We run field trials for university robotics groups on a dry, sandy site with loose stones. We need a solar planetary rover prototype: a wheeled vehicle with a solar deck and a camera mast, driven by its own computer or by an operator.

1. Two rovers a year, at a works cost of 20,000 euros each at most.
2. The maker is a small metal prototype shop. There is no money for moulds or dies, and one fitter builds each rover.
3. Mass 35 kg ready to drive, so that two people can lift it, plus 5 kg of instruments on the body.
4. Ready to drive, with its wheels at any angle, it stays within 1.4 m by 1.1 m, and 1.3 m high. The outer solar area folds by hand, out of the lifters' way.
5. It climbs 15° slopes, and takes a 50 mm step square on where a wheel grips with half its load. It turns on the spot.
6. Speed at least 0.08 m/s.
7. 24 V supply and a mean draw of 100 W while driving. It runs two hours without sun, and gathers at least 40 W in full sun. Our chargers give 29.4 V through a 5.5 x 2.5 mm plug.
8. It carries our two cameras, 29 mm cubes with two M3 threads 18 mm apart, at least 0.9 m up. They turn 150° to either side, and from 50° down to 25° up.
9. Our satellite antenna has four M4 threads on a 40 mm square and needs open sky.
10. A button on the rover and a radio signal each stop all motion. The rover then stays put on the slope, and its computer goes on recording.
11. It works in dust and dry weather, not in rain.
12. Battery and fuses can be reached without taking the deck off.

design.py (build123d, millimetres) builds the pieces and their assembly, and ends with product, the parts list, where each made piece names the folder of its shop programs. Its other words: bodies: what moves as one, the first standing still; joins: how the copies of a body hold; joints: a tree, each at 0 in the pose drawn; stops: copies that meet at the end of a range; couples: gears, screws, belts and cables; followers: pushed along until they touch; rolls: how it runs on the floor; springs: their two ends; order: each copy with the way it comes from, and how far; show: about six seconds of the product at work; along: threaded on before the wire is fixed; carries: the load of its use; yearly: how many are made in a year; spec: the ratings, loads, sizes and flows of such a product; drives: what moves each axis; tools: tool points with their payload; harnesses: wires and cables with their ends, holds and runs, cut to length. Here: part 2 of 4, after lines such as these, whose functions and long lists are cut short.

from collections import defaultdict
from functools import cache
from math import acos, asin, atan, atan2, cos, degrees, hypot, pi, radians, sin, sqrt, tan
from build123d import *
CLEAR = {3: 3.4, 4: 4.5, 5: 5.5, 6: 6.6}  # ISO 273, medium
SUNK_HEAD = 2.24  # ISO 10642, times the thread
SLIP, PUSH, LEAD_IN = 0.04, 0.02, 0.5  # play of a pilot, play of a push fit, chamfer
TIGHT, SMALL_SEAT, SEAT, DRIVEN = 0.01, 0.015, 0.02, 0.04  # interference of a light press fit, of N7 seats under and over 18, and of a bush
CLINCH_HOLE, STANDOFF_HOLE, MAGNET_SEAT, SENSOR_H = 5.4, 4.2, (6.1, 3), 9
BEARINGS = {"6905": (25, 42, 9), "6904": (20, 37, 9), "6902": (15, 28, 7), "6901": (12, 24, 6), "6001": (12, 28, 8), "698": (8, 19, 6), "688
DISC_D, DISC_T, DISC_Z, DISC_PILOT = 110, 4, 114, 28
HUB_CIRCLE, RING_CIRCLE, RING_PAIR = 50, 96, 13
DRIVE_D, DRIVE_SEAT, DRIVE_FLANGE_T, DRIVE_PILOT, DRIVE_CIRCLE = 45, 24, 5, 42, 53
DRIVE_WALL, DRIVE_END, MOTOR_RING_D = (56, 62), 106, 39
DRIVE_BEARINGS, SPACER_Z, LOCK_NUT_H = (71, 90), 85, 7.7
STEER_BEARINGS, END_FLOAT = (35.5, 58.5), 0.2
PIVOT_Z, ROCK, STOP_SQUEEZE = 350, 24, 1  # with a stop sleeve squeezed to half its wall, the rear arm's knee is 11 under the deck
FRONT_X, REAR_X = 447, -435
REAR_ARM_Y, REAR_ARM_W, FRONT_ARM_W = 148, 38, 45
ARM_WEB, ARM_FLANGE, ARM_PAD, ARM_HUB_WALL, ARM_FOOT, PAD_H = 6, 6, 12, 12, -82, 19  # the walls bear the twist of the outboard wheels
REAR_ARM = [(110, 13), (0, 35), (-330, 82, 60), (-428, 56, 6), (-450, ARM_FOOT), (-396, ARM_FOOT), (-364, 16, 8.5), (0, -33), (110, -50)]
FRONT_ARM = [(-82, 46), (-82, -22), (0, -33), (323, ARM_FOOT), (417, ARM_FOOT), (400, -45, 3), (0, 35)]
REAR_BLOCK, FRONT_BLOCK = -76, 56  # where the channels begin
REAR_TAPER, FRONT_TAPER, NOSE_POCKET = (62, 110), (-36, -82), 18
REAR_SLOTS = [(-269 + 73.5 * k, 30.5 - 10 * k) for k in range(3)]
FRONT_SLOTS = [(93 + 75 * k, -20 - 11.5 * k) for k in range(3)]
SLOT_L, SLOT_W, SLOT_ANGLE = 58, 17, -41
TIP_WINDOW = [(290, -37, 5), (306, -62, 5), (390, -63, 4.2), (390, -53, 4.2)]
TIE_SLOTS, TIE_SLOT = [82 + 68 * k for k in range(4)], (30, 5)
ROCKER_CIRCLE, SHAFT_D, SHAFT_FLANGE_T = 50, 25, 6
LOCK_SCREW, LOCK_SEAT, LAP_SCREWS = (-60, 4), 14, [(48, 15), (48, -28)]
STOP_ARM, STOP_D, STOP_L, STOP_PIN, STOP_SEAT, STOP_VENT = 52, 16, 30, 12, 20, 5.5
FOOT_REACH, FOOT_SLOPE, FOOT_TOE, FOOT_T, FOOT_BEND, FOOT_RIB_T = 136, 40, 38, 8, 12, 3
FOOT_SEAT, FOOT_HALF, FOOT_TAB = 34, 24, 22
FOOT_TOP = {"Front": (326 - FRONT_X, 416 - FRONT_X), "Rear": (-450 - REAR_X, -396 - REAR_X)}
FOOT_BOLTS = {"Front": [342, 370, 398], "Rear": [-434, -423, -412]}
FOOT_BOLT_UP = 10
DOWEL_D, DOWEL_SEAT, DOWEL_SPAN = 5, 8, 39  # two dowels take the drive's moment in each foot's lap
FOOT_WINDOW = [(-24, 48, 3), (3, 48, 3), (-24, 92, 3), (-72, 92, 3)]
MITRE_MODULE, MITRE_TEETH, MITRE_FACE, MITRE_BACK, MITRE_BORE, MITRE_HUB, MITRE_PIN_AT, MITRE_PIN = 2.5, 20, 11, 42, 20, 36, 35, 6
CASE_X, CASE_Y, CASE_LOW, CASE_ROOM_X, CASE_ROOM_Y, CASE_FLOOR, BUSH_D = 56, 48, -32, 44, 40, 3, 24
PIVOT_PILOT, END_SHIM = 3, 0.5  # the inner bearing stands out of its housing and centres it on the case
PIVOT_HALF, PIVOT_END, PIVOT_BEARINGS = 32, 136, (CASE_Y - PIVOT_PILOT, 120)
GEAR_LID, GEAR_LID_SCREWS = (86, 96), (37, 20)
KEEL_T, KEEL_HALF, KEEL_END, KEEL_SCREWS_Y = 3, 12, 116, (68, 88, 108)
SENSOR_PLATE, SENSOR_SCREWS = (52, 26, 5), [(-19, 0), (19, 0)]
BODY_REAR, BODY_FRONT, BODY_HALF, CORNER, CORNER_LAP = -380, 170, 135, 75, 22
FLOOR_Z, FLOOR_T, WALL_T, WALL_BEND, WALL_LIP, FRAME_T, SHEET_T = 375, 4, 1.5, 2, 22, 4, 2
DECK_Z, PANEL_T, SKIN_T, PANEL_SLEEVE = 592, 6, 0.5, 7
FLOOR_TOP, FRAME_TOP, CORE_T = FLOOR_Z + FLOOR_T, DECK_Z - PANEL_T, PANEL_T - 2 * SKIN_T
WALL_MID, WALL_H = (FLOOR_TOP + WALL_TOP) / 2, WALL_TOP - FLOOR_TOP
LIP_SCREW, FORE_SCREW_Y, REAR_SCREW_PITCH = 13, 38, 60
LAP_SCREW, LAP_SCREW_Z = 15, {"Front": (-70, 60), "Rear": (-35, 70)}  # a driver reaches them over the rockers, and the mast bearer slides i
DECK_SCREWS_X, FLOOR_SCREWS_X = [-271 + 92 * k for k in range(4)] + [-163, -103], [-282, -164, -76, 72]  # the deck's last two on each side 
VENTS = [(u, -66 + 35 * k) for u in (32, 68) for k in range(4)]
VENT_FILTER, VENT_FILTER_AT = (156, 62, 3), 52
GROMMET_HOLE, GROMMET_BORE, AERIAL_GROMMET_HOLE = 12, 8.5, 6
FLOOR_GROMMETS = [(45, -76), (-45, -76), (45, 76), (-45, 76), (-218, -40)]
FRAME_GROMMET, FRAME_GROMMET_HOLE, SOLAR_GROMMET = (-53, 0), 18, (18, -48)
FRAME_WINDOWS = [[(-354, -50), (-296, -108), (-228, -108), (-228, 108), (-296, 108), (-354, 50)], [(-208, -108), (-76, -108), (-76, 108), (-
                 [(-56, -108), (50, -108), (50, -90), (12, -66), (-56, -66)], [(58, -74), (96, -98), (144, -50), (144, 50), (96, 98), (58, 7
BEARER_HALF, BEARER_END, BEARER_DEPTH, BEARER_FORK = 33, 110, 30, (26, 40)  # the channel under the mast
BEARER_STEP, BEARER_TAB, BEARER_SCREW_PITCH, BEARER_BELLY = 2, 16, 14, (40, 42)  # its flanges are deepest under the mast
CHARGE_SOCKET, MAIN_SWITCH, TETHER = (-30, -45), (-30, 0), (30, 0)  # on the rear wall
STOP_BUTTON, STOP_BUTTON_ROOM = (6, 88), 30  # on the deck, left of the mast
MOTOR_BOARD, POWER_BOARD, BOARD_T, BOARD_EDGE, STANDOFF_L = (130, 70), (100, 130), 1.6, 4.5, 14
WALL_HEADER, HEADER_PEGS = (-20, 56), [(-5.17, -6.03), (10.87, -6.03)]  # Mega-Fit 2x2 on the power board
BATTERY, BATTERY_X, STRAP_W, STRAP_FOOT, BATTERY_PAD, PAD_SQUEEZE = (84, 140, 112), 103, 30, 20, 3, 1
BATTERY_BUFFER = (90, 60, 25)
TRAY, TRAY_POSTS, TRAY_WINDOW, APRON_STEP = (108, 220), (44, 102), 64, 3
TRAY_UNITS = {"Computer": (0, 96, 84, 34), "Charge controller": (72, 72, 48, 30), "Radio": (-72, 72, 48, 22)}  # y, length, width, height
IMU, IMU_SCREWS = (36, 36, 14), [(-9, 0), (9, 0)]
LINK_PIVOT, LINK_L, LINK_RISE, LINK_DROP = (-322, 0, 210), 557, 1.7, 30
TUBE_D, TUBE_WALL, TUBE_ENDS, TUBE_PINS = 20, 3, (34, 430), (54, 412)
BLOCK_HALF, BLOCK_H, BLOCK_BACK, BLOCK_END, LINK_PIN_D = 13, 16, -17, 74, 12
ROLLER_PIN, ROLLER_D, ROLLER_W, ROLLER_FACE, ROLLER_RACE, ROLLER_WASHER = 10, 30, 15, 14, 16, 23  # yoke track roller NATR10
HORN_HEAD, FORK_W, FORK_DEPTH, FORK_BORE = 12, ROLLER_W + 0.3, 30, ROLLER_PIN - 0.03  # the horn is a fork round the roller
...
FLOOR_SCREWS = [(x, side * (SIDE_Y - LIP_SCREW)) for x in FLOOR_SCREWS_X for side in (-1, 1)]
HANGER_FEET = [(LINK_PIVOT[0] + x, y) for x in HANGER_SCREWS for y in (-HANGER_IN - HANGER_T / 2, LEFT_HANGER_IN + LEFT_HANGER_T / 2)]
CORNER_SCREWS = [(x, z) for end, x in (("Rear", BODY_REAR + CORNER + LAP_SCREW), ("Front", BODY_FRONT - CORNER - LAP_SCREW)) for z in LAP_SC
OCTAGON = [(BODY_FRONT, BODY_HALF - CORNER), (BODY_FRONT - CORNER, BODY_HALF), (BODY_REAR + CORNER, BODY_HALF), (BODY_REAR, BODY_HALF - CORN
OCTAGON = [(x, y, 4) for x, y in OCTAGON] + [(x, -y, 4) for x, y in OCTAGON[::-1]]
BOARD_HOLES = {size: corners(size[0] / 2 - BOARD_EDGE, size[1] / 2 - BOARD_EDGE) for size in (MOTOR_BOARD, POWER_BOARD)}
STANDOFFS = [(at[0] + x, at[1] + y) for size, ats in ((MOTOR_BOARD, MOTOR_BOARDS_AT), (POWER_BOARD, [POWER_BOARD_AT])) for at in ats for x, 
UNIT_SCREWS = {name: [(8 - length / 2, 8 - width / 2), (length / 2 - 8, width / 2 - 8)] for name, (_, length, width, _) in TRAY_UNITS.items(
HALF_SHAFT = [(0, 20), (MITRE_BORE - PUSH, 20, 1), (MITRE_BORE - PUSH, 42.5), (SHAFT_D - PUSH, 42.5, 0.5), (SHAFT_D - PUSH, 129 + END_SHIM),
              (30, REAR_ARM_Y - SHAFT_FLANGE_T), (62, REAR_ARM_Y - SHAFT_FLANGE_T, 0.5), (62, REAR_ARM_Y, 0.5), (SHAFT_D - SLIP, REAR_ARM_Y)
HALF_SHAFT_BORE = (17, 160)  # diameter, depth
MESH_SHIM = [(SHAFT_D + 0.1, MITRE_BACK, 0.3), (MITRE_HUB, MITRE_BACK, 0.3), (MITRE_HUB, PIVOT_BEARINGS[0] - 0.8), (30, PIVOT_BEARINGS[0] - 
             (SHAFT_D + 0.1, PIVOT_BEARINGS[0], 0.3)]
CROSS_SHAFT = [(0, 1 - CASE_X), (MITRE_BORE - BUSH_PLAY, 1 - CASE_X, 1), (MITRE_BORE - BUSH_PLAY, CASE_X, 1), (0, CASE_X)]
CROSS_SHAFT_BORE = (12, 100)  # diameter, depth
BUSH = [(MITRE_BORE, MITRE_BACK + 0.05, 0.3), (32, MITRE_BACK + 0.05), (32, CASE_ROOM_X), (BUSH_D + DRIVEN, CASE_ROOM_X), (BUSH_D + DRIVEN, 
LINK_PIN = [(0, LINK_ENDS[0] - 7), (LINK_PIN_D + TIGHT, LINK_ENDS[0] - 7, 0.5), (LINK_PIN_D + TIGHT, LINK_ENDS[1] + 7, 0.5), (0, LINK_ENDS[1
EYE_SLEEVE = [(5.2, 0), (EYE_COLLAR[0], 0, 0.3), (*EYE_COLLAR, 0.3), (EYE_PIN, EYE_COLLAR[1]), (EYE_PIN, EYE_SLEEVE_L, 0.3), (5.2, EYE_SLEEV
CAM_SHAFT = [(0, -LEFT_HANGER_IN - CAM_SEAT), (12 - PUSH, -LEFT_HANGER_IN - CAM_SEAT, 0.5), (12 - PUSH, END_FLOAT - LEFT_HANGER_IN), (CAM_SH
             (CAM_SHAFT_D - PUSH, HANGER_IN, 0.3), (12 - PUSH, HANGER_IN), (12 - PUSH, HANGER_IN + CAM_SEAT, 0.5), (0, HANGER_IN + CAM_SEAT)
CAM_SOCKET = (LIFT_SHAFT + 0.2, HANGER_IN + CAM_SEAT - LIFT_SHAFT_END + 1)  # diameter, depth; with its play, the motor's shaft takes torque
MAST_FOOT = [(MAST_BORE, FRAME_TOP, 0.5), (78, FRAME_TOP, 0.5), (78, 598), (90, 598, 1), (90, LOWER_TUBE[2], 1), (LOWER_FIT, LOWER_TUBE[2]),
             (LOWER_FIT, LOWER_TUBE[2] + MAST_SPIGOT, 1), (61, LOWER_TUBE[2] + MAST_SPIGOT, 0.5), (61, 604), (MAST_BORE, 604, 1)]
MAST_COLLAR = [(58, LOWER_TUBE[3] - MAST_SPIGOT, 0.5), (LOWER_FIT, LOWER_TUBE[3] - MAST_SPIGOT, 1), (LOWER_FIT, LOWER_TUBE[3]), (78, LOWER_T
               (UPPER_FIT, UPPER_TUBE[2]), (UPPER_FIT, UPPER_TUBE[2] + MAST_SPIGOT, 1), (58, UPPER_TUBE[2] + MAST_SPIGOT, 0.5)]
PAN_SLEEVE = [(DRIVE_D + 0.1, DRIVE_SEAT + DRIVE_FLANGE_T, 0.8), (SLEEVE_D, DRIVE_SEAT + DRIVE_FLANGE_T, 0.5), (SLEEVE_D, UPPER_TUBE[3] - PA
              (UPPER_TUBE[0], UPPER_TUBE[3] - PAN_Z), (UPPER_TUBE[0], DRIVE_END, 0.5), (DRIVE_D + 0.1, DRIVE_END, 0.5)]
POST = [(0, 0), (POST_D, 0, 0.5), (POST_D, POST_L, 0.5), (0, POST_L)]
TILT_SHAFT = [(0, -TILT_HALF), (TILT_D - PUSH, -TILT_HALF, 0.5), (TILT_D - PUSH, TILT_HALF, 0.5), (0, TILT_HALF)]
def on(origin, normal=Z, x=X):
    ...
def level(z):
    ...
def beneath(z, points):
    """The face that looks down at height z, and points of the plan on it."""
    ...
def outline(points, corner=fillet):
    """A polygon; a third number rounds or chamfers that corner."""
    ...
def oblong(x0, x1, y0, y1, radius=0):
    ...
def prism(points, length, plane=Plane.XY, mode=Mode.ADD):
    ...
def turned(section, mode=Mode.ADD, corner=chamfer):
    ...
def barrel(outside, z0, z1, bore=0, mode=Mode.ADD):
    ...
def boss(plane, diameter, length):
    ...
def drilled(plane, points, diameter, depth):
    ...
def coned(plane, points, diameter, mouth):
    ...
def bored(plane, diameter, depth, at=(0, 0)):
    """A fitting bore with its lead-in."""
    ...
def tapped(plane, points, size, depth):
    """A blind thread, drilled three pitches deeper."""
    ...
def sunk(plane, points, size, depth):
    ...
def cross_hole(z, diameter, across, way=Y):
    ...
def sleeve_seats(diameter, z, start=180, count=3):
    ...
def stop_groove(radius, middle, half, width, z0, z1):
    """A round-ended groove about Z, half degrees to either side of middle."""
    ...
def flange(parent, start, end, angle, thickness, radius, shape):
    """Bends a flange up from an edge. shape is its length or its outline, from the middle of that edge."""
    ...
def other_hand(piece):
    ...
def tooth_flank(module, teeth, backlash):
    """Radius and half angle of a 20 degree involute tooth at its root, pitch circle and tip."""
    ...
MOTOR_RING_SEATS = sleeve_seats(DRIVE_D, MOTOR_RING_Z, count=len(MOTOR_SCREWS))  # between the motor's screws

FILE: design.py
# ======== Rockers

def channel(points, width, block, foot, corner):
    """An arm that is hollowed from its outer side beyond x = block, and open over its foot, where the web is thicker."""
    prism(points, width)
    inner = offset(outline([p[:2] for p in points]), -ARM_FLANGE, kind=Kind.INTERSECTION, mode=Mode.PRIVATE)
    with BuildSketch() as hollow:
        add(inner)
        split(bisect_by=Plane.YZ.offset(block), keep=Keep.TOP if block > 0 else Keep.BOTTOM)
        mouth = sorted(v.X for v in hollow.vertices() if v.Y < ARM_FOOT + ARM_FLANGE + 0.1)
        fillet([v for v in hollow.vertices() if v.Y > ARM_FOOT + PAD_H], 8.5)
        lean = 1.5 if block > 0 else -0.7
        add(outline([(mouth[0] + lean, ARM_FOOT), (mouth[-1] + lean, ARM_FOOT), (mouth[-1], ARM_FOOT + ARM_FLANGE), (mouth[0], ARM_FOOT + ARM_FLANGE)]))
    extrude(level(ARM_PAD) * hollow.sketch, width, dir=Z, mode=Mode.SUBTRACT)
    with BuildSketch() as deep:
        add(hollow.sketch)
        add(outline(oblong(FOOT_BOLTS[foot][0] - 40, FOOT_BOLTS[foot][-1] + 22, ARM_FOOT - 5, ARM_FOOT + PAD_H)), mode=Mode.SUBTRACT)
        offset(amount=-corner)
        offset(amount=corner)
    extrude(level(ARM_WEB) * deep.sketch, width, dir=Z, mode=Mode.SUBTRACT)
    drilled(level(ARM_PAD), [(x, ARM_FOOT + FOOT_BOLT_UP) for x in FOOT_BOLTS[foot]], 5, ARM_PAD)
    seats = beneath(0, [(x, ARM_FOOT + FOOT_BOLT_UP) for x in FOOT_DOWELS[foot]])
    drilled(*seats, DOWEL_D - SEAT, DOWEL_SEAT)
    drilled(*seats, DOWEL_D - 0.2, DOWEL_SEAT + 1)
    coned(*seats, DOWEL_D - SEAT, DOWEL_D + LEAD_IN)


def slanted_slots(centres):
    with BuildSketch() as slots:
        with Locations(*centres):
            SlotOverall(SLOT_L, SLOT_W, rotation=SLOT_ANGLE)
    extrude(slots.sketch, ARM_WEB, mode=Mode.SUBTRACT)


def make_right_rear_arm():
    inside = on((0, 0, 0), -Z)
    with BuildPart() as part:
        channel(REAR_ARM, REAR_ARM_W, REAR_BLOCK, "Rear", 8.3)
        slanted_slots(REAR_SLOTS)
        prism([(REAR_TAPER[0], 0), (REAR_TAPER[1], 0), (REAR_TAPER[1], REAR_ARM_W - 2)], 120, Plane.XZ.offset(-60), Mode.SUBTRACT)
        prism([(-36, -24, 8.5), (0, -29), (38, -35, 8.5), (38, 23, 8.5), (0, 31), (-36, 36, 8.5)], REAR_ARM_W, level(ARM_HUB_WALL), Mode.SUBTRACT)
        prism([(62, -37, 8.5), (84, -40, 8.5), (84, 12, 8.5), (62, 17, 8.5)], REAR_ARM_W, level(REAR_ARM_W - NOSE_POCKET), Mode.SUBTRACT)  # the nose carries nothing
        bored(inside, SHAFT_D, ARM_HUB_WALL)
        drilled(level(ARM_HUB_WALL), ROCKER_SCREWS, 5, ARM_HUB_WALL)
        drilled(level(REAR_ARM_W), LAP_SCREWS, CLEAR[6], REAR_ARM_W)
        tapped(level(REAR_ARM_W), [LOCK_SCREW], 6, 13)
        for x, y in STOP_PINS:
            bored(inside, STOP_PIN - SEAT, STOP_SEAT, (x, -y))
        drilled(level(REAR_ARM_W), STOP_PINS, STOP_VENT, REAR_ARM_W)  # vents the seats, and takes a drift
    return part.part


TIE_FLANGE = on((0, FRONT_ARM[2][1], 0), (FRONT_ARM[3][1] - FRONT_ARM[2][1], -FRONT_ARM[3][0], 0), (FRONT_ARM[3][0], FRONT_ARM[3][1] - FRONT_ARM[2][1], 0))
TIE_SLOT_Z = 26


def make_right_front_arm():
    with BuildPart() as part:
        channel(FRONT_ARM, FRONT_ARM_W, FRONT_BLOCK, "Front", 6.5)
        slanted_slots(FRONT_SLOTS)
        prism(TIP_WINDOW, ARM_PAD, mode=Mode.SUBTRACT)
        prism([(FRONT_TAPER[0], FRONT_ARM_W), (FRONT_TAPER[1], FRONT_ARM_W), (FRONT_TAPER[1], 2)], 120, Plane.XZ.offset(-60), Mode.SUBTRACT)
        prism([(-32, -24, 8.5), (0, -29), (38, -35, 8.5), (38, 23, 8.5), (0, 31), (-32, 35, 8.5)], FRONT_ARM_W - ARM_HUB_WALL - 3, mode=Mode.SUBTRACT)
        drilled(level(FRONT_ARM_W), [(0, 0)], SHAFT_D, FRONT_ARM_W)
        bored(level(FRONT_ARM_W), 33, 4)
        drilled(level(FRONT_ARM_W), [LOCK_SCREW], 18, FRONT_ARM_W - LOCK_SEAT)
        drilled(level(LOCK_SEAT), [LOCK_SCREW], CLEAR[6], LOCK_SEAT)
        tapped(*beneath(0, LAP_SCREWS), 6, 14)
        with BuildSketch(TIE_FLANGE):
            with Locations(*[(x, TIE_SLOT_Z) for x in TIE_SLOTS]):
                SlotOverall(*TIE_SLOT)
        extrude(amount=-ARM_FLANGE - 1, mode=Mode.SUBTRACT)
    return part.part


def make_left_rear_arm(): return other_hand(make_right_rear_arm())
def make_left_front_arm(): return other_hand(make_right_front_arm())


def foot(end):
    rear, front = FOOT_TOP[end]
    middle = (rear + front) / 2 + (FRONT_X if end == "Front" else REAR_X)
    with BuildPart() as part:
        prism([(-FOOT_HALF, 0, 5), (FOOT_HALF, 0, 5), (FOOT_HALF, FOOT_SEAT), (front, FOOT_L), (rear, FOOT_L), (-FOOT_HALF, FOOT_SEAT)], FOOT_T)
        tab = flange(Plane.XY, (rear, FOOT_L), (front, FOOT_L), 90 - FOOT_SLOPE, FOOT_T, FOOT_BEND, FOOT_TAB)
        for row, diameter in ((FOOT_BOLTS, CLEAR[5]), (FOOT_DOWELS, DOWEL_D + PUSH)):
            drilled(tab.offset(FOOT_T), [(x - middle, PIVOT_Z + ARM_FOOT + FOOT_BOLT_UP - TAB_Z) for x in row[end]], diameter, FOOT_T)
        drilled(level(FOOT_T), FOOT_SCREWS, CLEAR[4], FOOT_T)
        if end == "Front":
            prism(FOOT_WINDOW, FOOT_T, mode=Mode.SUBTRACT)
    return part.part


def foot_rib(end):
    run = FOOT_L - FOOT_SEAT
    length = hypot(run, FOOT_TOP[end][1] - FOOT_HALF)
    back, rise = polar((FRONT_ARM_W if end == "Front" else REAR_ARM_W) - 3, FOOT_SLOPE)
    with BuildPart() as part:
        prism([(3, 0), (length - 4, 0), (length - 4, 2.5), (length - 2 - back * length / run, rise, 2), (3, 6, 2)], FOOT_RIB_T)
    return part.part


def make_right_front_foot(): return foot("Front")
def make_right_rear_foot(): return foot("Rear")
def make_left_front_foot(): return other_hand(foot("Front"))
def make_left_rear_foot(): return other_hand(foot("Rear"))
def make_front_foot_rib(): return foot_rib("Front")
def make_rear_foot_rib(): return foot_rib("Rear")


def make_stop_sleeve():
    with BuildPart() as part:
        barrel(STOP_D, 0, STOP_L, STOP_PIN)
    return part.part


# ======== Pivots and differential

def plain_turned(section):
    with BuildPart() as part:
        turned(section)
    return part.part


def make_mesh_shim(): return plain_turned(MESH_SHIM)
def make_bush(): return plain_turned(BUSH)


def make_half_shaft():
    with BuildPart() as part:
        turned(HALF_SHAFT)
        drilled(level(HALF_SHAFT[-1][1]), [(0, 0)], *HALF_SHAFT_BORE)
        drilled(level(REAR_ARM_Y), ROCKER_SCREWS, CLEAR[5], SHAFT_FLANGE_T)
        cross_hole(MITRE_PIN_AT, MITRE_PIN, MITRE_BORE)
    return part.part


def make_cross_shaft():
    with BuildPart() as part:
        turned(CROSS_SHAFT)
        cross_hole(MITRE_PIN_AT, MITRE_PIN, MITRE_BORE)
        drilled(*beneath(1 - CASE_X, [(0, 0)]), *MAGNET_SEAT)
        drilled(level(CASE_X), [(0, 0)], *CROSS_SHAFT_BORE)
    return part.part


def make_pivot_housing():
    high = FLOOR_Z - PIVOT_Z
    flank = [(6, CASE_LOW, 3), (23, -11, 12), (PIVOT_HALF, 13, 6), (PIVOT_HALF, high)]
    with BuildPart() as part:
        prism(flank + [(-p[0], *p[1:]) for p in flank[::-1]], PIVOT_END - CASE_Y, level(CASE_Y))
        drilled(level(PIVOT_END), [(0, 0)], 38, PIVOT_END - CASE_Y)
        bored(level(PIVOT_END), 42 - SEAT, PIVOT_END - PIVOT_BEARINGS[1])
        bored(on((0, 0, CASE_Y), -Z), 42 - SEAT, BEARINGS["6905"][2] - PIVOT_PILOT)  # its shoulder takes the rocker's outward thrust, the other one the inward
        tapped(on((0, high, 0), Y, -X), PIVOT_SCREWS, 5, 12)
        tapped(on((0, CASE_LOW, 0), -Y), [(0, y) for y in KEEL_SCREWS_Y], 5, 8)
    return part.part


def make_gear_case():
    high = FLOOR_Z - PIVOT_Z
    with BuildPart() as part:
        prism(oblong(-CASE_X, CASE_X, -CASE_Y, CASE_Y, 6), high - CASE_LOW, level(CASE_LOW))
        prism(oblong(-CASE_ROOM_X, CASE_ROOM_X, -CASE_ROOM_Y, CASE_ROOM_Y, 11), high - CASE_LOW, level(CASE_LOW + CASE_FLOOR), Mode.SUBTRACT)
        for way in (X, -X):
            drilled(on(way * CASE_X, way, Y), [(0, 0)], BUSH_D, CASE_X - CASE_ROOM_X)
        for way in (Y, -Y):
            drilled(on(way * CASE_Y, way), [(0, 0)], MITRE_HUB + 0.4, CASE_Y - CASE_ROOM_Y)  # cradles gear and shim until their shaft is in
            bored(on(way * CASE_Y, way), 42 + PUSH, PIVOT_PILOT + END_FLOAT)
        tapped(level(high), CASE_SCREWS, 5, 12)
        drilled(*beneath(CASE_LOW, [polar(MITRE_PIN_AT, angle) for angle in (-90, 0, 90)]), 8.5, CASE_FLOOR)  # the gears' pins are driven out through these
        tapped(on(-X * CASE_X, -X, Y), SENSOR_SCREWS, 3, 6.5)
    return part.part


def make_keel():
    """Ties the two pivot housings together under the gear case, so that the floor isn't bent, and shuts the holes in the case."""
    half = [(-KEEL_HALF, KEEL_END, 4), (KEEL_HALF, KEEL_END, 4), (KEEL_HALF, CASE_Y, 10), (CASE_Y, KEEL_HALF, 10)]
    with BuildPart() as part:
        prism(half + [(x, -y, radius) for x, y, radius in half[::-1]], KEEL_T)
        drilled(level(KEEL_T), KEEL_SCREWS, CLEAR[5], KEEL_T)
    return part.part


def make_sensor_plate():
    length, width, thickness = SENSOR_PLATE
    with BuildPart() as part:
        prism(oblong(-length / 2, length / 2, -width / 2, width / 2, 6), thickness)
        drilled(level(thickness), [(0, 0)], 12, thickness)
        drilled(level(thickness), SENSOR_SCREWS, CLEAR[3], thickness)
    return part.part


def make_mitre_gear(pinned=True):
    """The apex is the origin. The teeth are those of the spur gear on the back cone, drawn in toward the apex."""
    cone = MITRE_MODULE * MITRE_TEETH / sqrt(2)
    flank = tooth_flank(MITRE_MODULE, MITRE_TEETH * sqrt(2), 0.12)
    rays = [((cone + r - cone) / (cone - (r - cone)), degrees(half) * sqrt(2)) for r, half in flank]  # radius at z = 1, half angle
    star = lambda z: [polar(z * slope, k * 360 / MITRE_TEETH + side * half) for k in range(MITRE_TEETH) for side in (-1, 1) for slope, half in rays[::-side]]
    heel, toe = cone * sqrt(2), (cone - MITRE_FACE) * sqrt(2)  # radius plus z on the back and front cones
    with BuildPart() as part:
        loft([level(z) * outline(star(z)).face() for z in (15, 28)], ruled=True)
        turned([(0, 19), (2 * (toe - 19), 19), (2 * (toe - 15.5), 15.5), (2 * (heel - 15.5), 15.5), (2 * (heel - 27.8), 27.8), (0, 27.8)], Mode.INTERSECT)
        barrel(MITRE_HUB, 27, MITRE_BACK)
        bored(level(MITRE_BACK), MITRE_BORE, MITRE_BACK)
        if pinned:
            cross_hole(MITRE_PIN_AT, MITRE_PIN, MITRE_HUB)
    return part.part

# ======== Body

def make_floor():
    top, link_x = level(FLOOR_T), LINK_PIVOT[0]
    with BuildPart() as part:
        prism(OCTAGON, FLOOR_T)
        prism(oblong(-30, 30, -42, 42, 8), FLOOR_T, mode=Mode.SUBTRACT)
        drilled(top, FLOOR_SCREWS + corners(*TRAY_POSTS) + [(BATTERY_X, side * STRAP_SCREW_Y) for side in (-1, 1)], CLEAR[4], FLOOR_T)
        drilled(top, CASE_SCREWS + [(x, side * y) for x, y in PIVOT_SCREWS for side in (-1, 1)], CLEAR[5], FLOOR_T)
        drilled(top, HANGER_FEET, CLEAR[5], FLOOR_T)
        drilled(top, corners(*GEAR_LID_SCREWS), 3, FLOOR_T)
        drilled(top, [(link_x + x, -PLATE_Z - PLATE_T / 2) for x in BUMPER_SCREWS], CLEAR[4], FLOOR_T)
        coned(top, [(link_x + x, -PLATE_Z - PLATE_T / 2) for x in BUMPER_SCREWS], CLEAR[4], SUNK_HEAD * 4)
        drilled(top, STANDOFFS, STANDOFF_HOLE, FLOOR_T)
        drilled(top, FLOOR_GROMMETS, GROMMET_HOLE, FLOOR_T)
    return part.part


def make_top_frame():
    top = level(FRAME_T)
    with BuildPart() as part:
        prism(OCTAGON, FRAME_T)
        for window in FRAME_WINDOWS:
            prism([(x, y, 8) for x, y in window], FRAME_T, mode=Mode.SUBTRACT)
        drilled(top, DECK_SCREWS, CLEAR[4], FRAME_T)
        drilled(top, REAR_SCREWS + FORE_SCREWS, CLINCH_HOLE, FRAME_T)
        drilled(top, [STOP_BUTTON], 22.3, FRAME_T)
        drilled(top, MAST_SCREWS, CLEAR[5], FRAME_T)
        drilled(top, [(0, 0)], MAST_BORE, FRAME_T)
        drilled(top, [FRAME_GROMMET], FRAME_GROMMET_HOLE, FRAME_T)
        drilled(top, [SOLAR_GROMMET], GROMMET_HOLE, FRAME_T)
        drilled(top, AERIAL_HOLES, CLEAR[4], FRAME_T)
        drilled(top, [AERIAL_AT], AERIAL_GROMMET_HOLE, FRAME_T)
    return part.part


BEARER_KNEE = WALL_BEND + SHEET_T
BEARER_SCREWS = corners(BEARER_HALF + BEARER_KNEE + WALL_BEND + BEARER_TAB / 2, BEARER_SCREW_PITCH / 2, (0, WALL_H / 2 - BEARER_KNEE - (BEARER_STEP + BEARER_DEPTH) / 2))  # on a side wall


def make_mast_bearer():
    """A channel across the body, on its back. The mast's screws pass through its web; its flanges run on under the walls' lips and are screwed to the walls."""
    (fork, crotch), reach, half = BEARER_FORK, SIDE_Y - WALL_T - BEARER_KNEE, (BEARER_DEPTH - BEARER_STEP) / 2
    edge = [(BEARER_END, 0), (BEARER_END, BEARER_STEP), (reach, BEARER_STEP), (reach, BEARER_DEPTH), (BEARER_END, BEARER_DEPTH), BEARER_BELLY]
    with BuildPart() as part:
        prism(oblong(-BEARER_HALF, BEARER_HALF, -BEARER_END, BEARER_END), SHEET_T)
        for side in (-1, 1):
            prism(oblong(-fork, fork, side * crotch, side * BODY_HALF, 6), SHEET_T, mode=Mode.SUBTRACT)
            cheek = flange(Plane.XY, (side * BEARER_HALF, side * BEARER_END), (side * BEARER_HALF, -side * BEARER_END), 90, SHEET_T, WALL_BEND, edge + [(-x, y) for x, y in edge[::-1]])
            for start, end in (((reach, BEARER_DEPTH), (reach, BEARER_STEP)), ((-reach, BEARER_STEP), (-reach, BEARER_DEPTH))):
                tab = flange(cheek, start, end, -90, SHEET_T, WALL_BEND, [(-half, 0), (half, 0), (half, BEARER_TAB, 2), (-half, BEARER_TAB, 2)])
                drilled(tab.offset(SHEET_T), [(way * BEARER_SCREW_PITCH / 2, BEARER_TAB / 2) for way in (-1, 1)], CLINCH_HOLE, SHEET_T)
        drilled(level(SHEET_T), MAST_SCREWS, CLEAR[5], SHEET_T)
        drilled(level(SHEET_T), [(0, 0)], MAST_BORE, SHEET_T)
    return part.part


WALL_FLAT = WALL_H / 2 - WALL_T - WALL_BEND
SETBACK = (WALL_T + WALL_BEND) * tan(pi / 8)
END_HALF, CORNER_HALF = BODY_HALF - CORNER - SETBACK, WALL_H / 2 - 0.3
LIP_FLAT, LIP_HOLE = WALL_LIP - WALL_T - WALL_BEND, LIP_SCREW - WALL_T - WALL_BEND


def lips(x0, x1, top_holes, bottom_holes):
    """The two flanges of a wall that lies outside down, with the holes for their clinch nuts."""
    middle = (x0 + x1) / 2
    top = flange(Plane.XY, (x0, WALL_FLAT), (x1, WALL_FLAT), 90, WALL_T, WALL_BEND, LIP_FLAT)
    bottom = flange(Plane.XY, (x1, -WALL_FLAT), (x0, -WALL_FLAT), 90, WALL_T, WALL_BEND, LIP_FLAT)
    drilled(top.offset(WALL_T), [(x - middle, LIP_HOLE) for x in top_holes], CLINCH_HOLE, WALL_T)
    drilled(bottom.offset(WALL_T), [(middle - x, LIP_HOLE) for x in bottom_holes], CLINCH_HOLE, WALL_T)


def make_left_wall():
    x0, x1 = BODY_REAR + CORNER + 5, BODY_FRONT - CORNER - 5
    with BuildPart() as part:
        prism(oblong(x0, x1, -WALL_FLAT, WALL_FLAT), WALL_T)
        lips(x0, x1, DECK_SCREWS_X, FLOOR_SCREWS_X)
        drilled(level(WALL_T), CORNER_SCREWS, CLINCH_HOLE, WALL_T)
        drilled(level(WALL_T), BEARER_SCREWS, CLEAR[4], WALL_T)
    return part.part


def make_right_wall(): return other_hand(make_left_wall())


def corner_bend(side):
    return Plane.XY, (side * END_HALF, side * CORNER_HALF), (side * END_HALF, -side * CORNER_HALF), 45, WALL_T, WALL_BEND


def end_wall(end):
    """A cover for an end of the body with both its angled corners, which lap over the side walls."""
    full, facet = CORNER_HALF, CORNER * sqrt(2) - 2 * SETBACK
    prism(oblong(-END_HALF, END_HALF, -full, full), WALL_T)
    for side in (-1, 1):
        corner = flange(*corner_bend(side), facet)
        lap = flange(corner, (-full, facet), (full, facet), 45, WALL_T, WALL_BEND, CORNER_LAP)
        drilled(corner.offset(WALL_T), [(-side * z, u) for u, z in VENTS], 5, WALL_T)
        prism(oblong(-side * 58, -side * 65, 34, 74, 3), WALL_T, corner, Mode.SUBTRACT)
        drilled(lap.offset(WALL_T), [(-side * z, LAP_SCREW - SETBACK) for z in LAP_SCREW_Z[end]], CLEAR[4], WALL_T)


def make_front_wall():
    with BuildPart() as part:
        end_wall("Front")
    return part.part


def make_rear_wall():
    with BuildPart() as part:
        end_wall("Rear")
        for at, diameter in ((CHARGE_SOCKET, 12.3), (MAIN_SWITCH, 12.3), (TETHER, 16.3)):
            drilled(level(WALL_T), [at], diameter, WALL_T)
    return part.part


def make_vent_filter():
    length, width, thickness = VENT_FILTER
    with BuildPart() as part:
        prism(oblong(-length / 2, length / 2, -width / 2, width / 2, 4), thickness)
    return part.part


def make_gear_lid():
    with BuildPart() as part:
        prism(oblong(-GEAR_LID[0] / 2, GEAR_LID[0] / 2, -GEAR_LID[1] / 2, GEAR_LID[1] / 2, 6), SHEET_T)
        drilled(level(SHEET_T), corners(*GEAR_LID_SCREWS) + IMU_SCREWS, CLEAR[3], SHEET_T)
    return part.part


APRON_BEND = (Plane.XY, (TRAY[0] / 2, BATTERY[1] / 2), (TRAY[0] / 2, -BATTERY[1] / 2), -90, SHEET_T, WALL_BEND)


def make_tray():
    """Its apron is the battery's rear stop."""
    with BuildPart() as part:
        prism(oblong(-TRAY[0] / 2, TRAY[0] / 2 - APRON_STEP, -TRAY[1] / 2, TRAY[1] / 2, 6), SHEET_T)
        prism(oblong(0, TRAY[0] / 2, -BATTERY[1] / 2, BATTERY[1] / 2), SHEET_T)
        flange(*APRON_BEND, STRAP_W)
        prism(oblong(-TRAY_WINDOW / 2, TRAY_WINDOW / 2, -TRAY_WINDOW / 2, TRAY_WINDOW / 2, 6), SHEET_T, mode=Mode.SUBTRACT)  # air reaches the computer from below
        drilled(level(SHEET_T), corners(*TRAY_POSTS), CLEAR[4], SHEET_T)
        drilled(level(SHEET_T), [(x, TRAY_UNITS[name][0] + y) for name, holes in UNIT_SCREWS.items() for x, y in holes], CLEAR[3], SHEET_T)
    return part.part


STRAP_HALF = BATTERY[1] / 2 + 0.5 - WALL_BEND
STRAP_SCREW_Y = STRAP_HALF + 2 * WALL_BEND + SHEET_T + STRAP_FOOT / 2


def make_battery_strap():
    half = STRAP_W / 2
    leg_length = BATTERY[2] + 2 * BATTERY_PAD - PAD_SQUEEZE - 2 * WALL_BEND - SHEET_T
    with BuildPart() as part:
        prism(oblong(-half, half, -STRAP_HALF, STRAP_HALF), SHEET_T)
        for side in (-1, 1):
            leg = flange(Plane.XY, (-side * half, side * STRAP_HALF), (side * half, side * STRAP_HALF), -90, SHEET_T, WALL_BEND, leg_length)
            toe = flange(leg, (-half, leg_length), (half, leg_length), 90, SHEET_T, WALL_BEND, STRAP_FOOT)
            drilled(toe.offset(SHEET_T), [(0, STRAP_FOOT / 2)], CLINCH_HOLE, SHEET_T)
    return part.part


def make_battery_pad():
    with BuildPart() as part:
        prism(oblong(-STRAP_W / 2, STRAP_W / 2, 4 - STRAP_HALF, STRAP_HALF - 4), BATTERY_PAD)
    return part.part


def make_battery_buffer():
    width, height, thickness = BATTERY_BUFFER
    with BuildPart() as part:
        prism(oblong(-width / 2, width / 2, -height / 2, height / 2), thickness)
    return part.part


def make_battery_mat():
    with BuildPart() as part:
        prism(oblong(-BATTERY[0] / 2, BATTERY[0] / 2, -BATTERY[1] / 2, BATTERY[1] / 2, 4), BATTERY_PAD)
    return part.part


def bare_board(size):
    with BuildPart() as part:
        prism(oblong(-size[0] / 2, size[0] / 2, -size[1] / 2, size[1] / 2), BOARD_T)
        drilled(level(BOARD_T), BOARD_HOLES[size], 3.2, BOARD_T)
    return part.part


def make_motor_board(): return bare_board(MOTOR_BOARD)


def make_power_board():
    with BuildPart() as part:
        add(bare_board(POWER_BOARD))
        drilled(on((*WALL_HEADER, BOARD_T)), HEADER_PEGS, 3, BOARD_T)
    return part.part


def make_case(size, holes=()):
    """A boxed unit with M3 threads in its underside."""
    with BuildPart() as part:
        prism(oblong(-size[0] / 2, size[0] / 2, -size[1] / 2, size[1] / 2, 4), size[2])
        if holes:
            drilled(*beneath(0, holes), 3, 8)
    return part.part


def make_panel_unit(neck, outside, depth):
    """A unit with a threaded neck, for a wall and a nut; outside is its section from the wall on."""
    with BuildPart() as part:
        turned([(0, -depth), (neck - 2, -depth), (neck - 2, -10), (neck, -10), (neck, 0), *outside])
    return part.part


def make_grommet(hole, bore, sheet):
    with BuildPart() as part:
        turned([(bore, -2, 0.5), (hole + 2, -2, 1), (hole + 2, 0), (hole, 0), (hole, sheet), (hole + 5, sheet), (hole + 5, sheet + 2, 1), (bore, sheet + 2, 0.8)])
    return part.part


# ======== Belly link

FEELER = on((*FEELER_SEAT, HANGER_T / 2), (*polar(1, FEELER_LEAN - 90), 0), Z)


def hanger(thickness, inner, seat):
    prism(HANGER, thickness)
    prism(HANGER_WINDOW, thickness, mode=Mode.SUBTRACT)
    bored(inner, LINK_BORE, seat)
    drilled(inner, [(0, 0)], 24, seat + 0.5)
    cam = (CAM_AT[0], CAM_Y * inner.y_dir.Y)
    bored(inner, 24 - SEAT, CAM_SEAT, cam)
    drilled(inner, [cam], 21, CAM_SEAT + 0.5)
    drilled(level(thickness), SPACER_SCREWS, CLEAR[6], thickness)
    tapped(on((0, HANGER[-1][1], thickness / 2), Y), [(x, 0) for x in HANGER_SCREWS], 5, 12)


def make_right_hanger():
    with BuildPart() as part:
        hanger(HANGER_T, on((0, 0, 0), -Z), LINK_SEAT)
        drilled(level(HANGER_T), [(0, 0)], 12, HANGER_T)
        drilled(level(HANGER_T), [CAM_AT], 9, HANGER_T)
        sunk(*beneath(0, [(CAM_AT[0] + x, CAM_AT[1] + y) for x, y in LIFT_SCREWS]), 4, HANGER_T)
        drilled(FEELER.offset(2), [(0, 0)], FEELER_D + 0.1, 10)
    return part.part


def make_left_hanger():
    with BuildPart() as part:
        hanger(LEFT_HANGER_T, level(LEFT_HANGER_T), LINK_SEAT + END_FLOAT)  # it seats on the spacer, not on the link's bearing
        drilled(level(LEFT_HANGER_T), [GAS_TOP], 5, LEFT_HANGER_T)
    return part.part


def make_hanger_spacer():
    """Makes one frame of the two hangers, against side loads on the belly wheel."""
    with BuildPart() as part:
        prism(oblong(*HANGER_SPACER), LEFT_HANGER_IN + HANGER_IN, level(-LEFT_HANGER_IN))
        tapped(level(HANGER_IN), SPACER_SCREWS, 6, 17)
        tapped(*beneath(-LEFT_HANGER_IN, SPACER_SCREWS), 6, 17)
    return part.part


def make_link_block():
    rear, front, top = ROLLER_AT[0] - HORN_HEAD, ROLLER_AT[0] + HORN_HEAD, CAM_Y + HORN_HEAD
    with BuildPart() as part:
        prism([(BLOCK_BACK, -BLOCK_H, 14), (BLOCK_END, -BLOCK_H), (BLOCK_END, BLOCK_H), (8, BLOCK_H, 7), (front, top, 9), (rear, top, 9)], 2 * BLOCK_HALF, level(-BLOCK_HALF))
        prism(oblong(BLOCK_BACK, front, top - FORK_DEPTH, top), FORK_W, level(-FORK_W / 2), Mode.SUBTRACT)
        bored(level(BLOCK_HALF), FORK_BORE, 2 * BLOCK_HALF, ROLLER_AT)
        prism(LUG, LUG_T, level(LUG_Z))
        drilled(*beneath(LUG_Z, [GAS_FOOT]), 5, LUG_T)
        barrel(LINK_BOSS, LINK_ENDS[0] + 1, 0)
        barrel(LINK_SHOULDER, *LINK_ENDS)
        drilled(level(LINK_ENDS[1]), [(0, 0)], LINK_PIN_D - SEAT, LINK_ENDS[1] - LINK_ENDS[0])
        bored(on((BLOCK_END, 0, 0), X, Y), TUBE_D + 0.1, BLOCK_END - TUBE_ENDS[0])
        drilled(level(BLOCK_HALF), [(TUBE_PINS[0], 0)], 4, 2 * BLOCK_HALF)
    return part.part


def make_roller_inner():
    """The inner ring with its needles and side washers."""
    with BuildPart() as part:
        barrel(ROLLER_WASHER, -ROLLER_W / 2, ROLLER_W / 2, ROLLER_PIN)
        barrel(ROLLER_D, 2 - ROLLER_W / 2, ROLLER_W / 2 - 2, ROLLER_RACE, Mode.SUBTRACT)
    return part.part


def make_roller_outer():
    """Its crown of R500 is left off"""
    half, recess = ROLLER_FACE / 2, ROLLER_WASHER + 0.2
    with BuildPart() as part:
        turned([(ROLLER_RACE + 0.1, -half), (ROLLER_D, -half, 0.6), (ROLLER_D, half, 0.6), (ROLLER_RACE + 0.1, half)])
        for way in (Z, -Z):
            drilled(on(way * half, way), [(0, 0)], recess, 1.6)
    return part.part


GAS_LINE = Vector(GAS_FOOT) - Vector(GAS_TOP)


def make_gas_spring():
    """Tube and rod as fitted, along Z from the tube's eye; they are drawn as one"""
    eyes = [on(Z * z, X, Y) for z in (0, GAS_LINE.length)]
    with BuildPart() as part:
        barrel(GAS_ROD, 0, GAS_LINE.length)
        barrel(GAS_TUBE, EYE_L, EYE_L + GAS_TUBE_L)
        for z in (0, GAS_LINE.length - EYE_L):
            barrel(EYE_W - 1, z, z + EYE_L)
        with Locations(*eyes):
            Cylinder(EYE_D / 2, EYE_W)
            Cylinder((EYE_PIN + 0.1) / 2, EYE_W, mode=Mode.SUBTRACT)
    return part.part


def make_eye_sleeve():
    with BuildPart() as part:
        turned(EYE_SLEEVE)
    return part.part


def make_link_pin():
    with BuildPart() as part:
        turned(LINK_PIN)
        drilled(level(LINK_PIN[-1][1]), [(0, 0)], *MAGNET_SEAT)
    return part.part


def make_link_tube():
    with BuildPart() as part:
        barrel(TUBE_D, *TUBE_ENDS, TUBE_D - 2 * TUBE_WALL)
        for z, way in zip(TUBE_PINS, (Y, X)):
            cross_hole(z, 4, TUBE_D, way)
    return part.part


def make_end_block():
    with BuildPart() as part:
        prism(oblong(*END_BLOCK, -BLOCK_H, BLOCK_H), PLATE_Z + END_BLOCK_SIDE, level(-END_BLOCK_SIDE))
        bored(on((END_BLOCK[0], 0, 0), -X, Y), TUBE_D + 0.1, TUBE_ENDS[1] - END_BLOCK[0])
        drilled(on((TUBE_PINS[1], BLOCK_H, 0), Y), [(0, 0)], 4, 2 * BLOCK_H)
        tapped(level(PLATE_Z), END_SCREWS, 5, 14)
    return part.part


def make_wheel_plate():
    with BuildPart() as part:
        prism(WHEEL_PLATE, PLATE_T)
        prism(PLATE_WINDOW, PLATE_T, mode=Mode.SUBTRACT)
        bored(on((LINK_L, 0, 0), -Z), DRIVE_PILOT, PLATE_T)
        drilled(level(PLATE_T), [(LINK_L + x, y) for x, y in DRIVE_SCREWS], 4, PLATE_T)
        drilled(level(PLATE_T), END_SCREWS, CLEAR[5], PLATE_T)
    return part.part


def make_lift_cam(bore=CAM_SHAFT_D, hub_fillet=CAM_FILLET):
    """A snail: a round crest, a spiral that asks an even torque, and a round heel."""
    start, steps = 180 - CAM_DWELL, 30
    spiral = [polar(CAM_R - (CAM_R - CAM_HEEL) * share * (1 - CAM_EASE + CAM_EASE * share), start - CAM_RISE * share) for share in (k / steps for k in range(steps + 1))]
    root, tip = polar(CAM_HEEL, 180), polar(CAM_R, 180 + CAM_DWELL)
    with BuildPart() as part:
        with BuildSketch() as plan:
            with BuildLine():
                Spline(*spiral)
                RadiusArc(spiral[-1], root, CAM_HEEL)
                Line(root, tip)
                RadiusArc(tip, spiral[0], CAM_R)
            make_face()
            for at, radius in ((root, 5), (tip, 1.5)):
                fillet(plan.vertices().sort_by_distance((*at, 0))[0], radius)
        extrude(amount=CAM_W / 2, both=True)
        boss(level(CAM_W / 2), CAM_HUB, CAM_HUB_L)
        if hub_fillet:
            fillet(part.edges(Select.LAST).filter_by(GeomType.CIRCLE).sort_by(Axis.Z)[0], hub_fillet)
        bored(level(CAM_W / 2 + CAM_HUB_L), bore, CAM_W + CAM_HUB_L)
        cross_hole(CAM_PIN_Z, 3, CAM_HUB)
    return part.part


def make_cam_shaft():
    with BuildPart() as part:
        turned(CAM_SHAFT)
        drilled(level(CAM_SHAFT[-1][1]), [(0, 0)], *CAM_SOCKET)
        cross_hole(CAM_PIN_Z, 3, CAM_SHAFT_D)
    return part.part


def make_lift_motor():
    with BuildPart() as part:
        prism(oblong(-20, 20, -20, 38, 6), 32)
        boss(on((0, 38, 16), Y), 31, 62)
        drilled(*beneath(0, LIFT_SCREWS), 4, 8)
        drilled(level(20), [(0, 0)], LIFT_SHAFT + SLIP, 20)
    return part.part


def make_lift_motor_shaft():
    with BuildPart() as part:
        barrel(LIFT_SHAFT - PUSH, LIFT_SHAFT_END - HANGER_IN - HANGER_T, 20)
        cross_hole(CAM_PIN_Z - HANGER_IN - HANGER_T, 3, LIFT_SHAFT)
    return part.part


def make_bumper():
    with BuildPart() as part:
        prism(BUMPER, BUMPER_T)
        tapped(on((0, BUMPER[0][1], BUMPER_T / 2), Y), [(x, 0) for x in BUMPER_SCREWS], 4, 14)
    return part.part


def make_feeler():
    with BuildPart() as part:
        barrel(FEELER_D, 0, FEELER_L)
    return part.part


def make_ball_knob():
    with BuildPart() as part:
        Sphere(8)
        drilled(level(2), [(0, 0)], FEELER_D + 0.1, 10)
    return part.part


# ======== Deck: a hinged panel's X runs out from its hinge; a wing's X is the rover's, and its Y runs out

def end_hinge_holes(x, y=0):
    return [(x, y + side * END_LEAF["screws"]) for side in (-1, 1)]


def fore_half(x):
    return (DECK_HALF - 3) * (x - NOTCH_X) / (DECK_FRONT - NOTCH_X) - SEAM


WING_SCREWS_X = [x + side * WING_LEAF["screws"] for x in WING_HINGES for side in (-1, 1)]
DECK_EDGE = [(DECK_FRONT, DECK_HALF - 3), (DECK_FRONT, DECK_HALF), (DECK_REAR, DECK_HALF, 2)]
PANEL_OUTLINES = {
    "Deck": [(NOTCH_X, 0, 2), *DECK_EDGE, *[(p[0], -p[1], *p[2:]) for p in DECK_EDGE[::-1]]],
    "Fore": [(x, side * fore_half(x), 1) for x, side in ((FORE_START, -1), (DECK_FRONT, -1), (DECK_FRONT, 1), (FORE_START, 1))],
    "Nose": [(HINGE_GAP, -DECK_HALF, 1), (NOSE_L, -NOSE_HALF, 2), (NOSE_L, NOSE_HALF, 2), (HINGE_GAP, DECK_HALF, 1)],
    "Tail": oblong(HINGE_GAP, TAIL_L, -TAIL_HALF, TAIL_HALF, 2),
    "Wing": [(WING_REAR, WING_IN, 2), (WING_POINT, WING_IN, 1), (WING_KNEE, WING_OUT, 2), (WING_REAR, WING_OUT, 2)],
    "Tip": [(HINGE_GAP, WING_IN, 2), (TIP_L, WING_IN, 1), (TIP_KNEE, WING_OUT, 2), (HINGE_GAP, WING_OUT, 2)],
}
SLEEVED_SCREWS = [*DECK_SCREWS, *REAR_SCREWS, *AERIAL_HOLES]
PANEL_SCREWS = {
    "Deck": [*SLEEVED_SCREWS, *end_hinge_holes(DECK_REAR - HINGE_GAP + LEAF_SCREW),
             *[(x, side * (WING_Y - LEAF_SCREW)) for x in WING_SCREWS_X for side in (-1, 1)]],
    "Fore": FORE_SCREWS + end_hinge_holes(DECK_FRONT + HINGE_GAP - LEAF_SCREW),
    "Nose": end_hinge_holes(LEAF_SCREW),
    "Tail": end_hinge_holes(LEAF_SCREW),
    "Wing": [(x, LEAF_SCREW) for x in WING_SCREWS_X] + end_hinge_holes(WING_REAR - HINGE_GAP + LEAF_SCREW, TIP_HINGE),
    "Tip": end_hinge_holes(LEAF_SCREW, TIP_HINGE),
}
KNUCKLE_NOTCHES = {"Deck": (DECK_REAR, 0), "Fore": (DECK_FRONT, 0), "Nose": (HINGE_GAP, 0), "Tail": (HINGE_GAP, 0), "Wing": (WING_REAR, TIP_HINGE), "Tip": (HINGE_GAP, TIP_HINGE)}
HINGE_ROOTS = {kind: Pos(*at) * Rot(0, 0, 180 * (kind == "Fore")) * Pos(LEAF_SCREW - HINGE_GAP, 0) for kind, at in KNUCKLE_NOTCHES.items()}  # between an end leaf's screws
PANEL_INSERTS = {kind: [("Fore insert" if kind == "Fore" else "End insert", root)] for kind, root in HINGE_ROOTS.items()}
PANEL_INSERTS["Wing"] += [("Wing insert", Pos(x, LEAF_SCREW) * Rot(0, 0, 90)) for x in WING_HINGES]
PANEL_INSERTS["Deck"] += [("Wing insert", Pos(x, side * (WING_Y - LEAF_SCREW)) * Rot(0, 0, 90 * side)) for x in WING_HINGES for side in (-1, 1)]


def layer(kind, thickness=SKIN_T, hole=CLEAR[4]):
    """A skin of a sandwich panel, or its core."""
    with BuildPart() as part:
        prism(PANEL_OUTLINES[kind], thickness)
        drilled(level(thickness), PANEL_SCREWS[kind], hole, thickness)
        with Locations(KNUCKLE_NOTCHES[kind]):
            Box(2 * NOTCH_DEPTH, 2 * NOTCH_HALF, thickness, align=UP, mode=Mode.SUBTRACT)
        if kind == "Deck":
            drilled(level(thickness), [AERIAL_AT], GROMMET_HOLE, thickness)
            drilled(level(thickness), [STOP_BUTTON], STOP_BUTTON_ROOM, thickness)
    return part.part


def core(kind):
    """At each hinge leaf a solid insert takes the foam's place and passes the prying into the skins; a bonded sleeve takes the clamp of each other screw."""
    with BuildPart() as part:
        add(layer(kind, CORE_T, PANEL_SLEEVE + 2 * BOND_GAP))
        for piece, place in PANEL_INSERTS[kind]:
            x0, x1, half = INSERTS[piece]
            prism(oblong(x0 - BOND_GAP, x1 + BOND_GAP, -half - BOND_GAP, half + BOND_GAP), CORE_T, Plane(place), Mode.SUBTRACT)
    return part.part


def hinge_plate(x0, x1, half, thickness, holes, notched=True):
    edge = [(x1, half, 3), (x0, half, 3)] + [(x0, NOTCH_HALF + 3), (x0 + NOTCH_DEPTH, NOTCH_HALF + 3, 2.5)] * notched
    with BuildPart() as part:
        prism(edge + [(p[0], -p[1], *p[2:]) for p in edge[::-1]], thickness)
        drilled(level(thickness), holes, CLEAR[4], thickness)
    return part.part


def make_end_insert(): return hinge_plate(*INSERTS["End insert"], CORE_T, end_hinge_holes(0))
def make_fore_insert(): return hinge_plate(*INSERTS["Fore insert"], CORE_T, [(HINGE_ROOTS["Fore"].position.X - x, y) for x, y in PANEL_SCREWS["Fore"]])
def make_wing_insert(): return hinge_plate(*INSERTS["Wing insert"], CORE_T, [(0, side * WING_LEAF["screws"]) for side in (-1, 1)], False)
def make_doubler(): return hinge_plate(HINGE_GAP - LEAF_SCREW, LEAF_W - LEAF_SCREW, END_LEAF["length"] / 2, SKIN_T, end_hinge_holes(0))


def make_deck_panel(): return layer("Deck")
def make_fore_panel(): return layer("Fore")
def make_nose_panel(): return layer("Nose")
def make_tail_panel(): return layer("Tail")
def make_wing_panel(): return layer("Wing")
def make_tip_panel(): return layer("Tip")
def make_deck_core(): return core("Deck")
def make_fore_core(): return core("Fore")
def make_nose_core(): return core("Nose")
def make_tail_core(): return core("Tail")
def make_wing_core(): return core("Wing")
def make_tip_core(): return core("Tip")

def make_cells(name, hand=1):
    """A string of cells, each tabbed to its nearest neighbour. Each pad's own ribbon goes on, insulated, under the cells, where the diodes lie too"""
    cells = []
    for x0, x1, y0, y1, nx, ny in CELLS[name]:
        dx, dy = (x1 - x0 + CELL_GAP) / nx, (y1 - y0 + CELL_GAP) / ny
        cells += [(Vector(x0 + (i + 0.5) * dx - CELL_GAP / 2, hand * (y0 + (j + 0.5) * dy - CELL_GAP / 2)), dx - CELL_GAP, dy - CELL_GAP) for i in range(nx) for j in range(ny)]
    ribbon = lambda a, b: Face.make_rect((b - a).length, RIBBON, on((a + b) / 2, Z, b - a))
    strung, left = [cells[0][0]], [cell[0] for cell in cells[1:]]
    faces = [Face.make_rect(length, width, on(centre)) for centre, length, width in cells]
    while left:
        a, b = min(((a, b) for a in strung for b in left), key=lambda pair: (pair[0] - pair[1]).length)
        faces.append(ribbon(a, b))
        strung.append(left.pop(left.index(b)))
    for pad in (Vector(x, hand * y) for lead in PADS[name] for x, y in lead):
        faces += [Face.make_rect(PAD, PAD, on(pad)), ribbon(pad, min(strung, key=lambda cell: (cell - pad).length))]
    with BuildPart() as part:
        with BuildSketch():
            add(faces)
        extrude(amount=CELL_T)
    return part.part


def leaf(length, knuckles, half, back, top, under, droop, screws):
    """Half a hinge about Z; two like ones interlock, and their heels butt when the panel hangs by droop."""
    heel, step = under * tan(radians(droop / 2)), knuckles / 4
    with BuildPart() as part:
        prism(oblong(heel, LEAF_W, -under, LEAF_T - under), length, level(-length / 2))
        for z in (-2 * step, 0):
            prism([(heel, -under), (back, -under), (back, top), (-half, top), (-half, -half), (heel, -half)], step - WASHER_T, level(z + WASHER_T / 2))
        drilled(level(knuckles / 2), [(0, 0)], 3.1, knuckles)
        drilled(on((LEAF_SCREW, -under, 0), -Y), [(0, -screws), (0, screws)], 4, LEAF_T)
    return part.part


def make_end_leaf(): return leaf(**END_LEAF)
def make_wing_leaf(): return leaf(**WING_LEAF)


# ======== Mast and head

def make_mast_foot():
    with BuildPart() as part:
        turned(MAST_FOOT)
        tapped(*beneath(FRAME_TOP, MAST_SCREWS), 5, 12)
    return part.part


def make_mast_collar(): return plain_turned(MAST_COLLAR)


def make_lower_tube():
    diameter, wall, z0, z1 = LOWER_TUBE
    with BuildPart() as part:
        barrel(diameter, z0, z1, diameter - 2 * wall)
    return part.part


def make_double_tie(diameter, reach):
    """One loop round a tube or post, and one round the mast's bundle."""
    with BuildPart() as part:
        barrel(diameter + 2.6, 0, MAST_TIE_W)
        boss(on((-reach, 0, 0)), MAST_BUNDLE + 2.6, MAST_TIE_W)
        prism(oblong(-reach, 0, -2.5, 2.5), MAST_TIE_W)
        drilled(level(MAST_TIE_W), [(0, 0)], diameter, MAST_TIE_W)
        drilled(level(MAST_TIE_W), [(-reach, 0)], MAST_BUNDLE, MAST_TIE_W)
    return part.part


def make_upper_tube():
    diameter, wall, z0, z1 = UPPER_TUBE
    with BuildPart() as part:
        barrel(diameter, z0, z1, diameter - 2 * wall)
        drilled(level(z1), [(0, 0)], SLEEVE_BORE, SLEEVE_BORE_DEPTH)
        for seat in sleeve_seats(diameter, SLEEVE_SCREW_Z):
            drilled(seat, [(0, 0)], CLEAR[3], 2 * wall)
    return part.part


def make_pan_sleeve():
    with BuildPart() as part:
        turned(PAN_SLEEVE)
        tapped(*beneath(DRIVE_SEAT + DRIVE_FLANGE_T, DRIVE_SCREWS), 4, 9)
        cross_hole(SPACER_Z, 10, UPPER_TUBE[0], X)
        for seat in MOTOR_RING_SEATS:
            drilled(seat.offset((SLEEVE_D - DRIVE_D) / 2), [(0, 0)], 10, 10)
        stop_groove(DRIVE_CIRCLE / 2, 0, PAN_STOP, PAN_GROOVE_W, DRIVE_END - PAN_GROOVE_DEPTH, DRIVE_END)
        for seat in sleeve_seats(SLEEVE_D, SLEEVE_SCREW_Z - PAN_Z, 90):
            drilled(seat, [(0, 0)], 3, 10)
    return part.part


def head_plate():
    prism([(HEAD_REAR, -HEAD_HALF, 10), (HEAD_FRONT, -HEAD_HALF, 34), (HEAD_FRONT, HEAD_HALF, 34), (HEAD_REAR, HEAD_HALF, 10)], HEAD_T)


PILLOW_SCREWS = corners(PILLOW_SCREW, HEAD_HALF - PILLOW_T / 2 - 1, (TILT_X, 0))
PAN_SCREWS = ring_of(HUB_CIRCLE, 3, 180)


def make_lower_head_plate():
    with BuildPart() as part:
        head_plate()
        drilled(level(HEAD_T), POSTS, CLEAR[4], HEAD_T)
        drilled(level(HEAD_T), PAN_SCREWS, CLEAR[5], HEAD_T)
        drilled(level(HEAD_T), [(0, 0)], DISC_PILOT, HEAD_T)
        sunk(*beneath(0, PILLOW_SCREWS + TILT_MOTOR_SCREWS), 3, HEAD_T)
    return part.part


def make_upper_head_plate():
    with BuildPart() as part:
        head_plate()
        sunk(level(HEAD_T), POSTS, 4, HEAD_T)
        drilled(level(HEAD_T), GPS_SCREWS, CLEAR[4], HEAD_T)
    return part.part


def make_post():
    with BuildPart() as part:
        turned(POST)
        tapped(level(POST_L), [(0, 0)], 4, 12)
        tapped(*beneath(0, [(0, 0)]), 4, 12)
    return part.part


def make_pillow_block():
    half, drop = PILLOW_W / 2, HEAD_Z + HEAD_T - TILT_Z
    with BuildPart() as part:
        prism([(-half, drop), (half, drop), (half, half, 12), (-half, half, 12)], PILLOW_T)
        bored(level(PILLOW_T), 16 - SMALL_SEAT, 5)
        drilled(level(PILLOW_T), [(0, 0)], 13, PILLOW_T)
        tapped(on((0, drop, PILLOW_T / 2), -Y), [(-PILLOW_SCREW, 0), (PILLOW_SCREW, 0)], 3, 8)
    return part.part


def make_tilt_shaft():
    with BuildPart() as part:
        turned(TILT_SHAFT)
        for z in TILT_PINS:
            cross_hole(z, TILT_PIN, TILT_D)
    return part.part


WEDGE_FACE = on((0, WEDGE_TOP, WEDGE_RIDGE), Y + Z, -X)  # Y runs down the slope


def make_tilt_wedge():
    with BuildPart() as part:
        prism([(WEDGE_LOW, WEDGE_IN), (WEDGE_TOP, WEDGE_IN), (WEDGE_TOP, WEDGE_RIDGE), (WEDGE_TOP + WEDGE_RIDGE - WEDGE_OUT, WEDGE_OUT), (WEDGE_LOW, WEDGE_OUT)],
              2 * WEDGE_HALF, Plane.YZ.offset(-WEDGE_HALF))
        bored(on((0, 0, WEDGE_IN), -Z), TILT_D, TILT_HALF - WEDGE_IN + 2)
        drilled(on((0, WEDGE_LOW, TILT_PINS[-1]), -Y), [(0, 0)], TILT_PIN, WEDGE_TOP - WEDGE_LOW)
        drilled(on((0, WEDGE_TOP, TILT_PINS[-1]), Y), [(0, 0)], 4, WEDGE_TOP + WEDGE_LOW)  # for a drift
        tapped(WEDGE_FACE, BRACKET_SCREWS, 3, 7)
        tapped(WEDGE_FACE, [(side * CLIP_HOLE[0], CLIP_HOLE[1]) for side in (-1, 1)], 3, 6)
        drilled(*beneath(WEDGE_IN, TILT_STOPS), TILT_STOP_PIN, TILT_STOP_SEAT)  # take stop pins on the right only
    return part.part


BRACKET_BEND = (Plane.XY, (-BRACKET_HALF, BRACKET_SLOPE), (BRACKET_HALF, BRACKET_SLOPE), -45, BRACKET_T, 4)


def make_left_camera_bracket():
    half = BRACKET_HALF
    with BuildPart() as part:
        prism([(-half, -2, 2), (half, -2, 2), (half, BRACKET_SLOPE), (-half, BRACKET_SLOPE)], BRACKET_T)
        cheek = flange(*BRACKET_BEND, [(-half, 0), (half, 0), (half, 12, 2), (12, 12, 2), (12, BRACKET_DROP, 2), (-half, BRACKET_DROP, 2)])
        drilled(level(BRACKET_T), BRACKET_SCREWS + BRACKET_SPARE, CLEAR[3], BRACKET_T)
        drilled(cheek.offset(BRACKET_T), [(CAMERA_AT[0] + x, CAMERA_AT[1] + y) for x, y in CAMERA_SCREWS] + [(-22, 60), (5, 60)], CLEAR[3], BRACKET_T)
    return part.part


def make_right_camera_bracket(): return other_hand(make_left_camera_bracket())
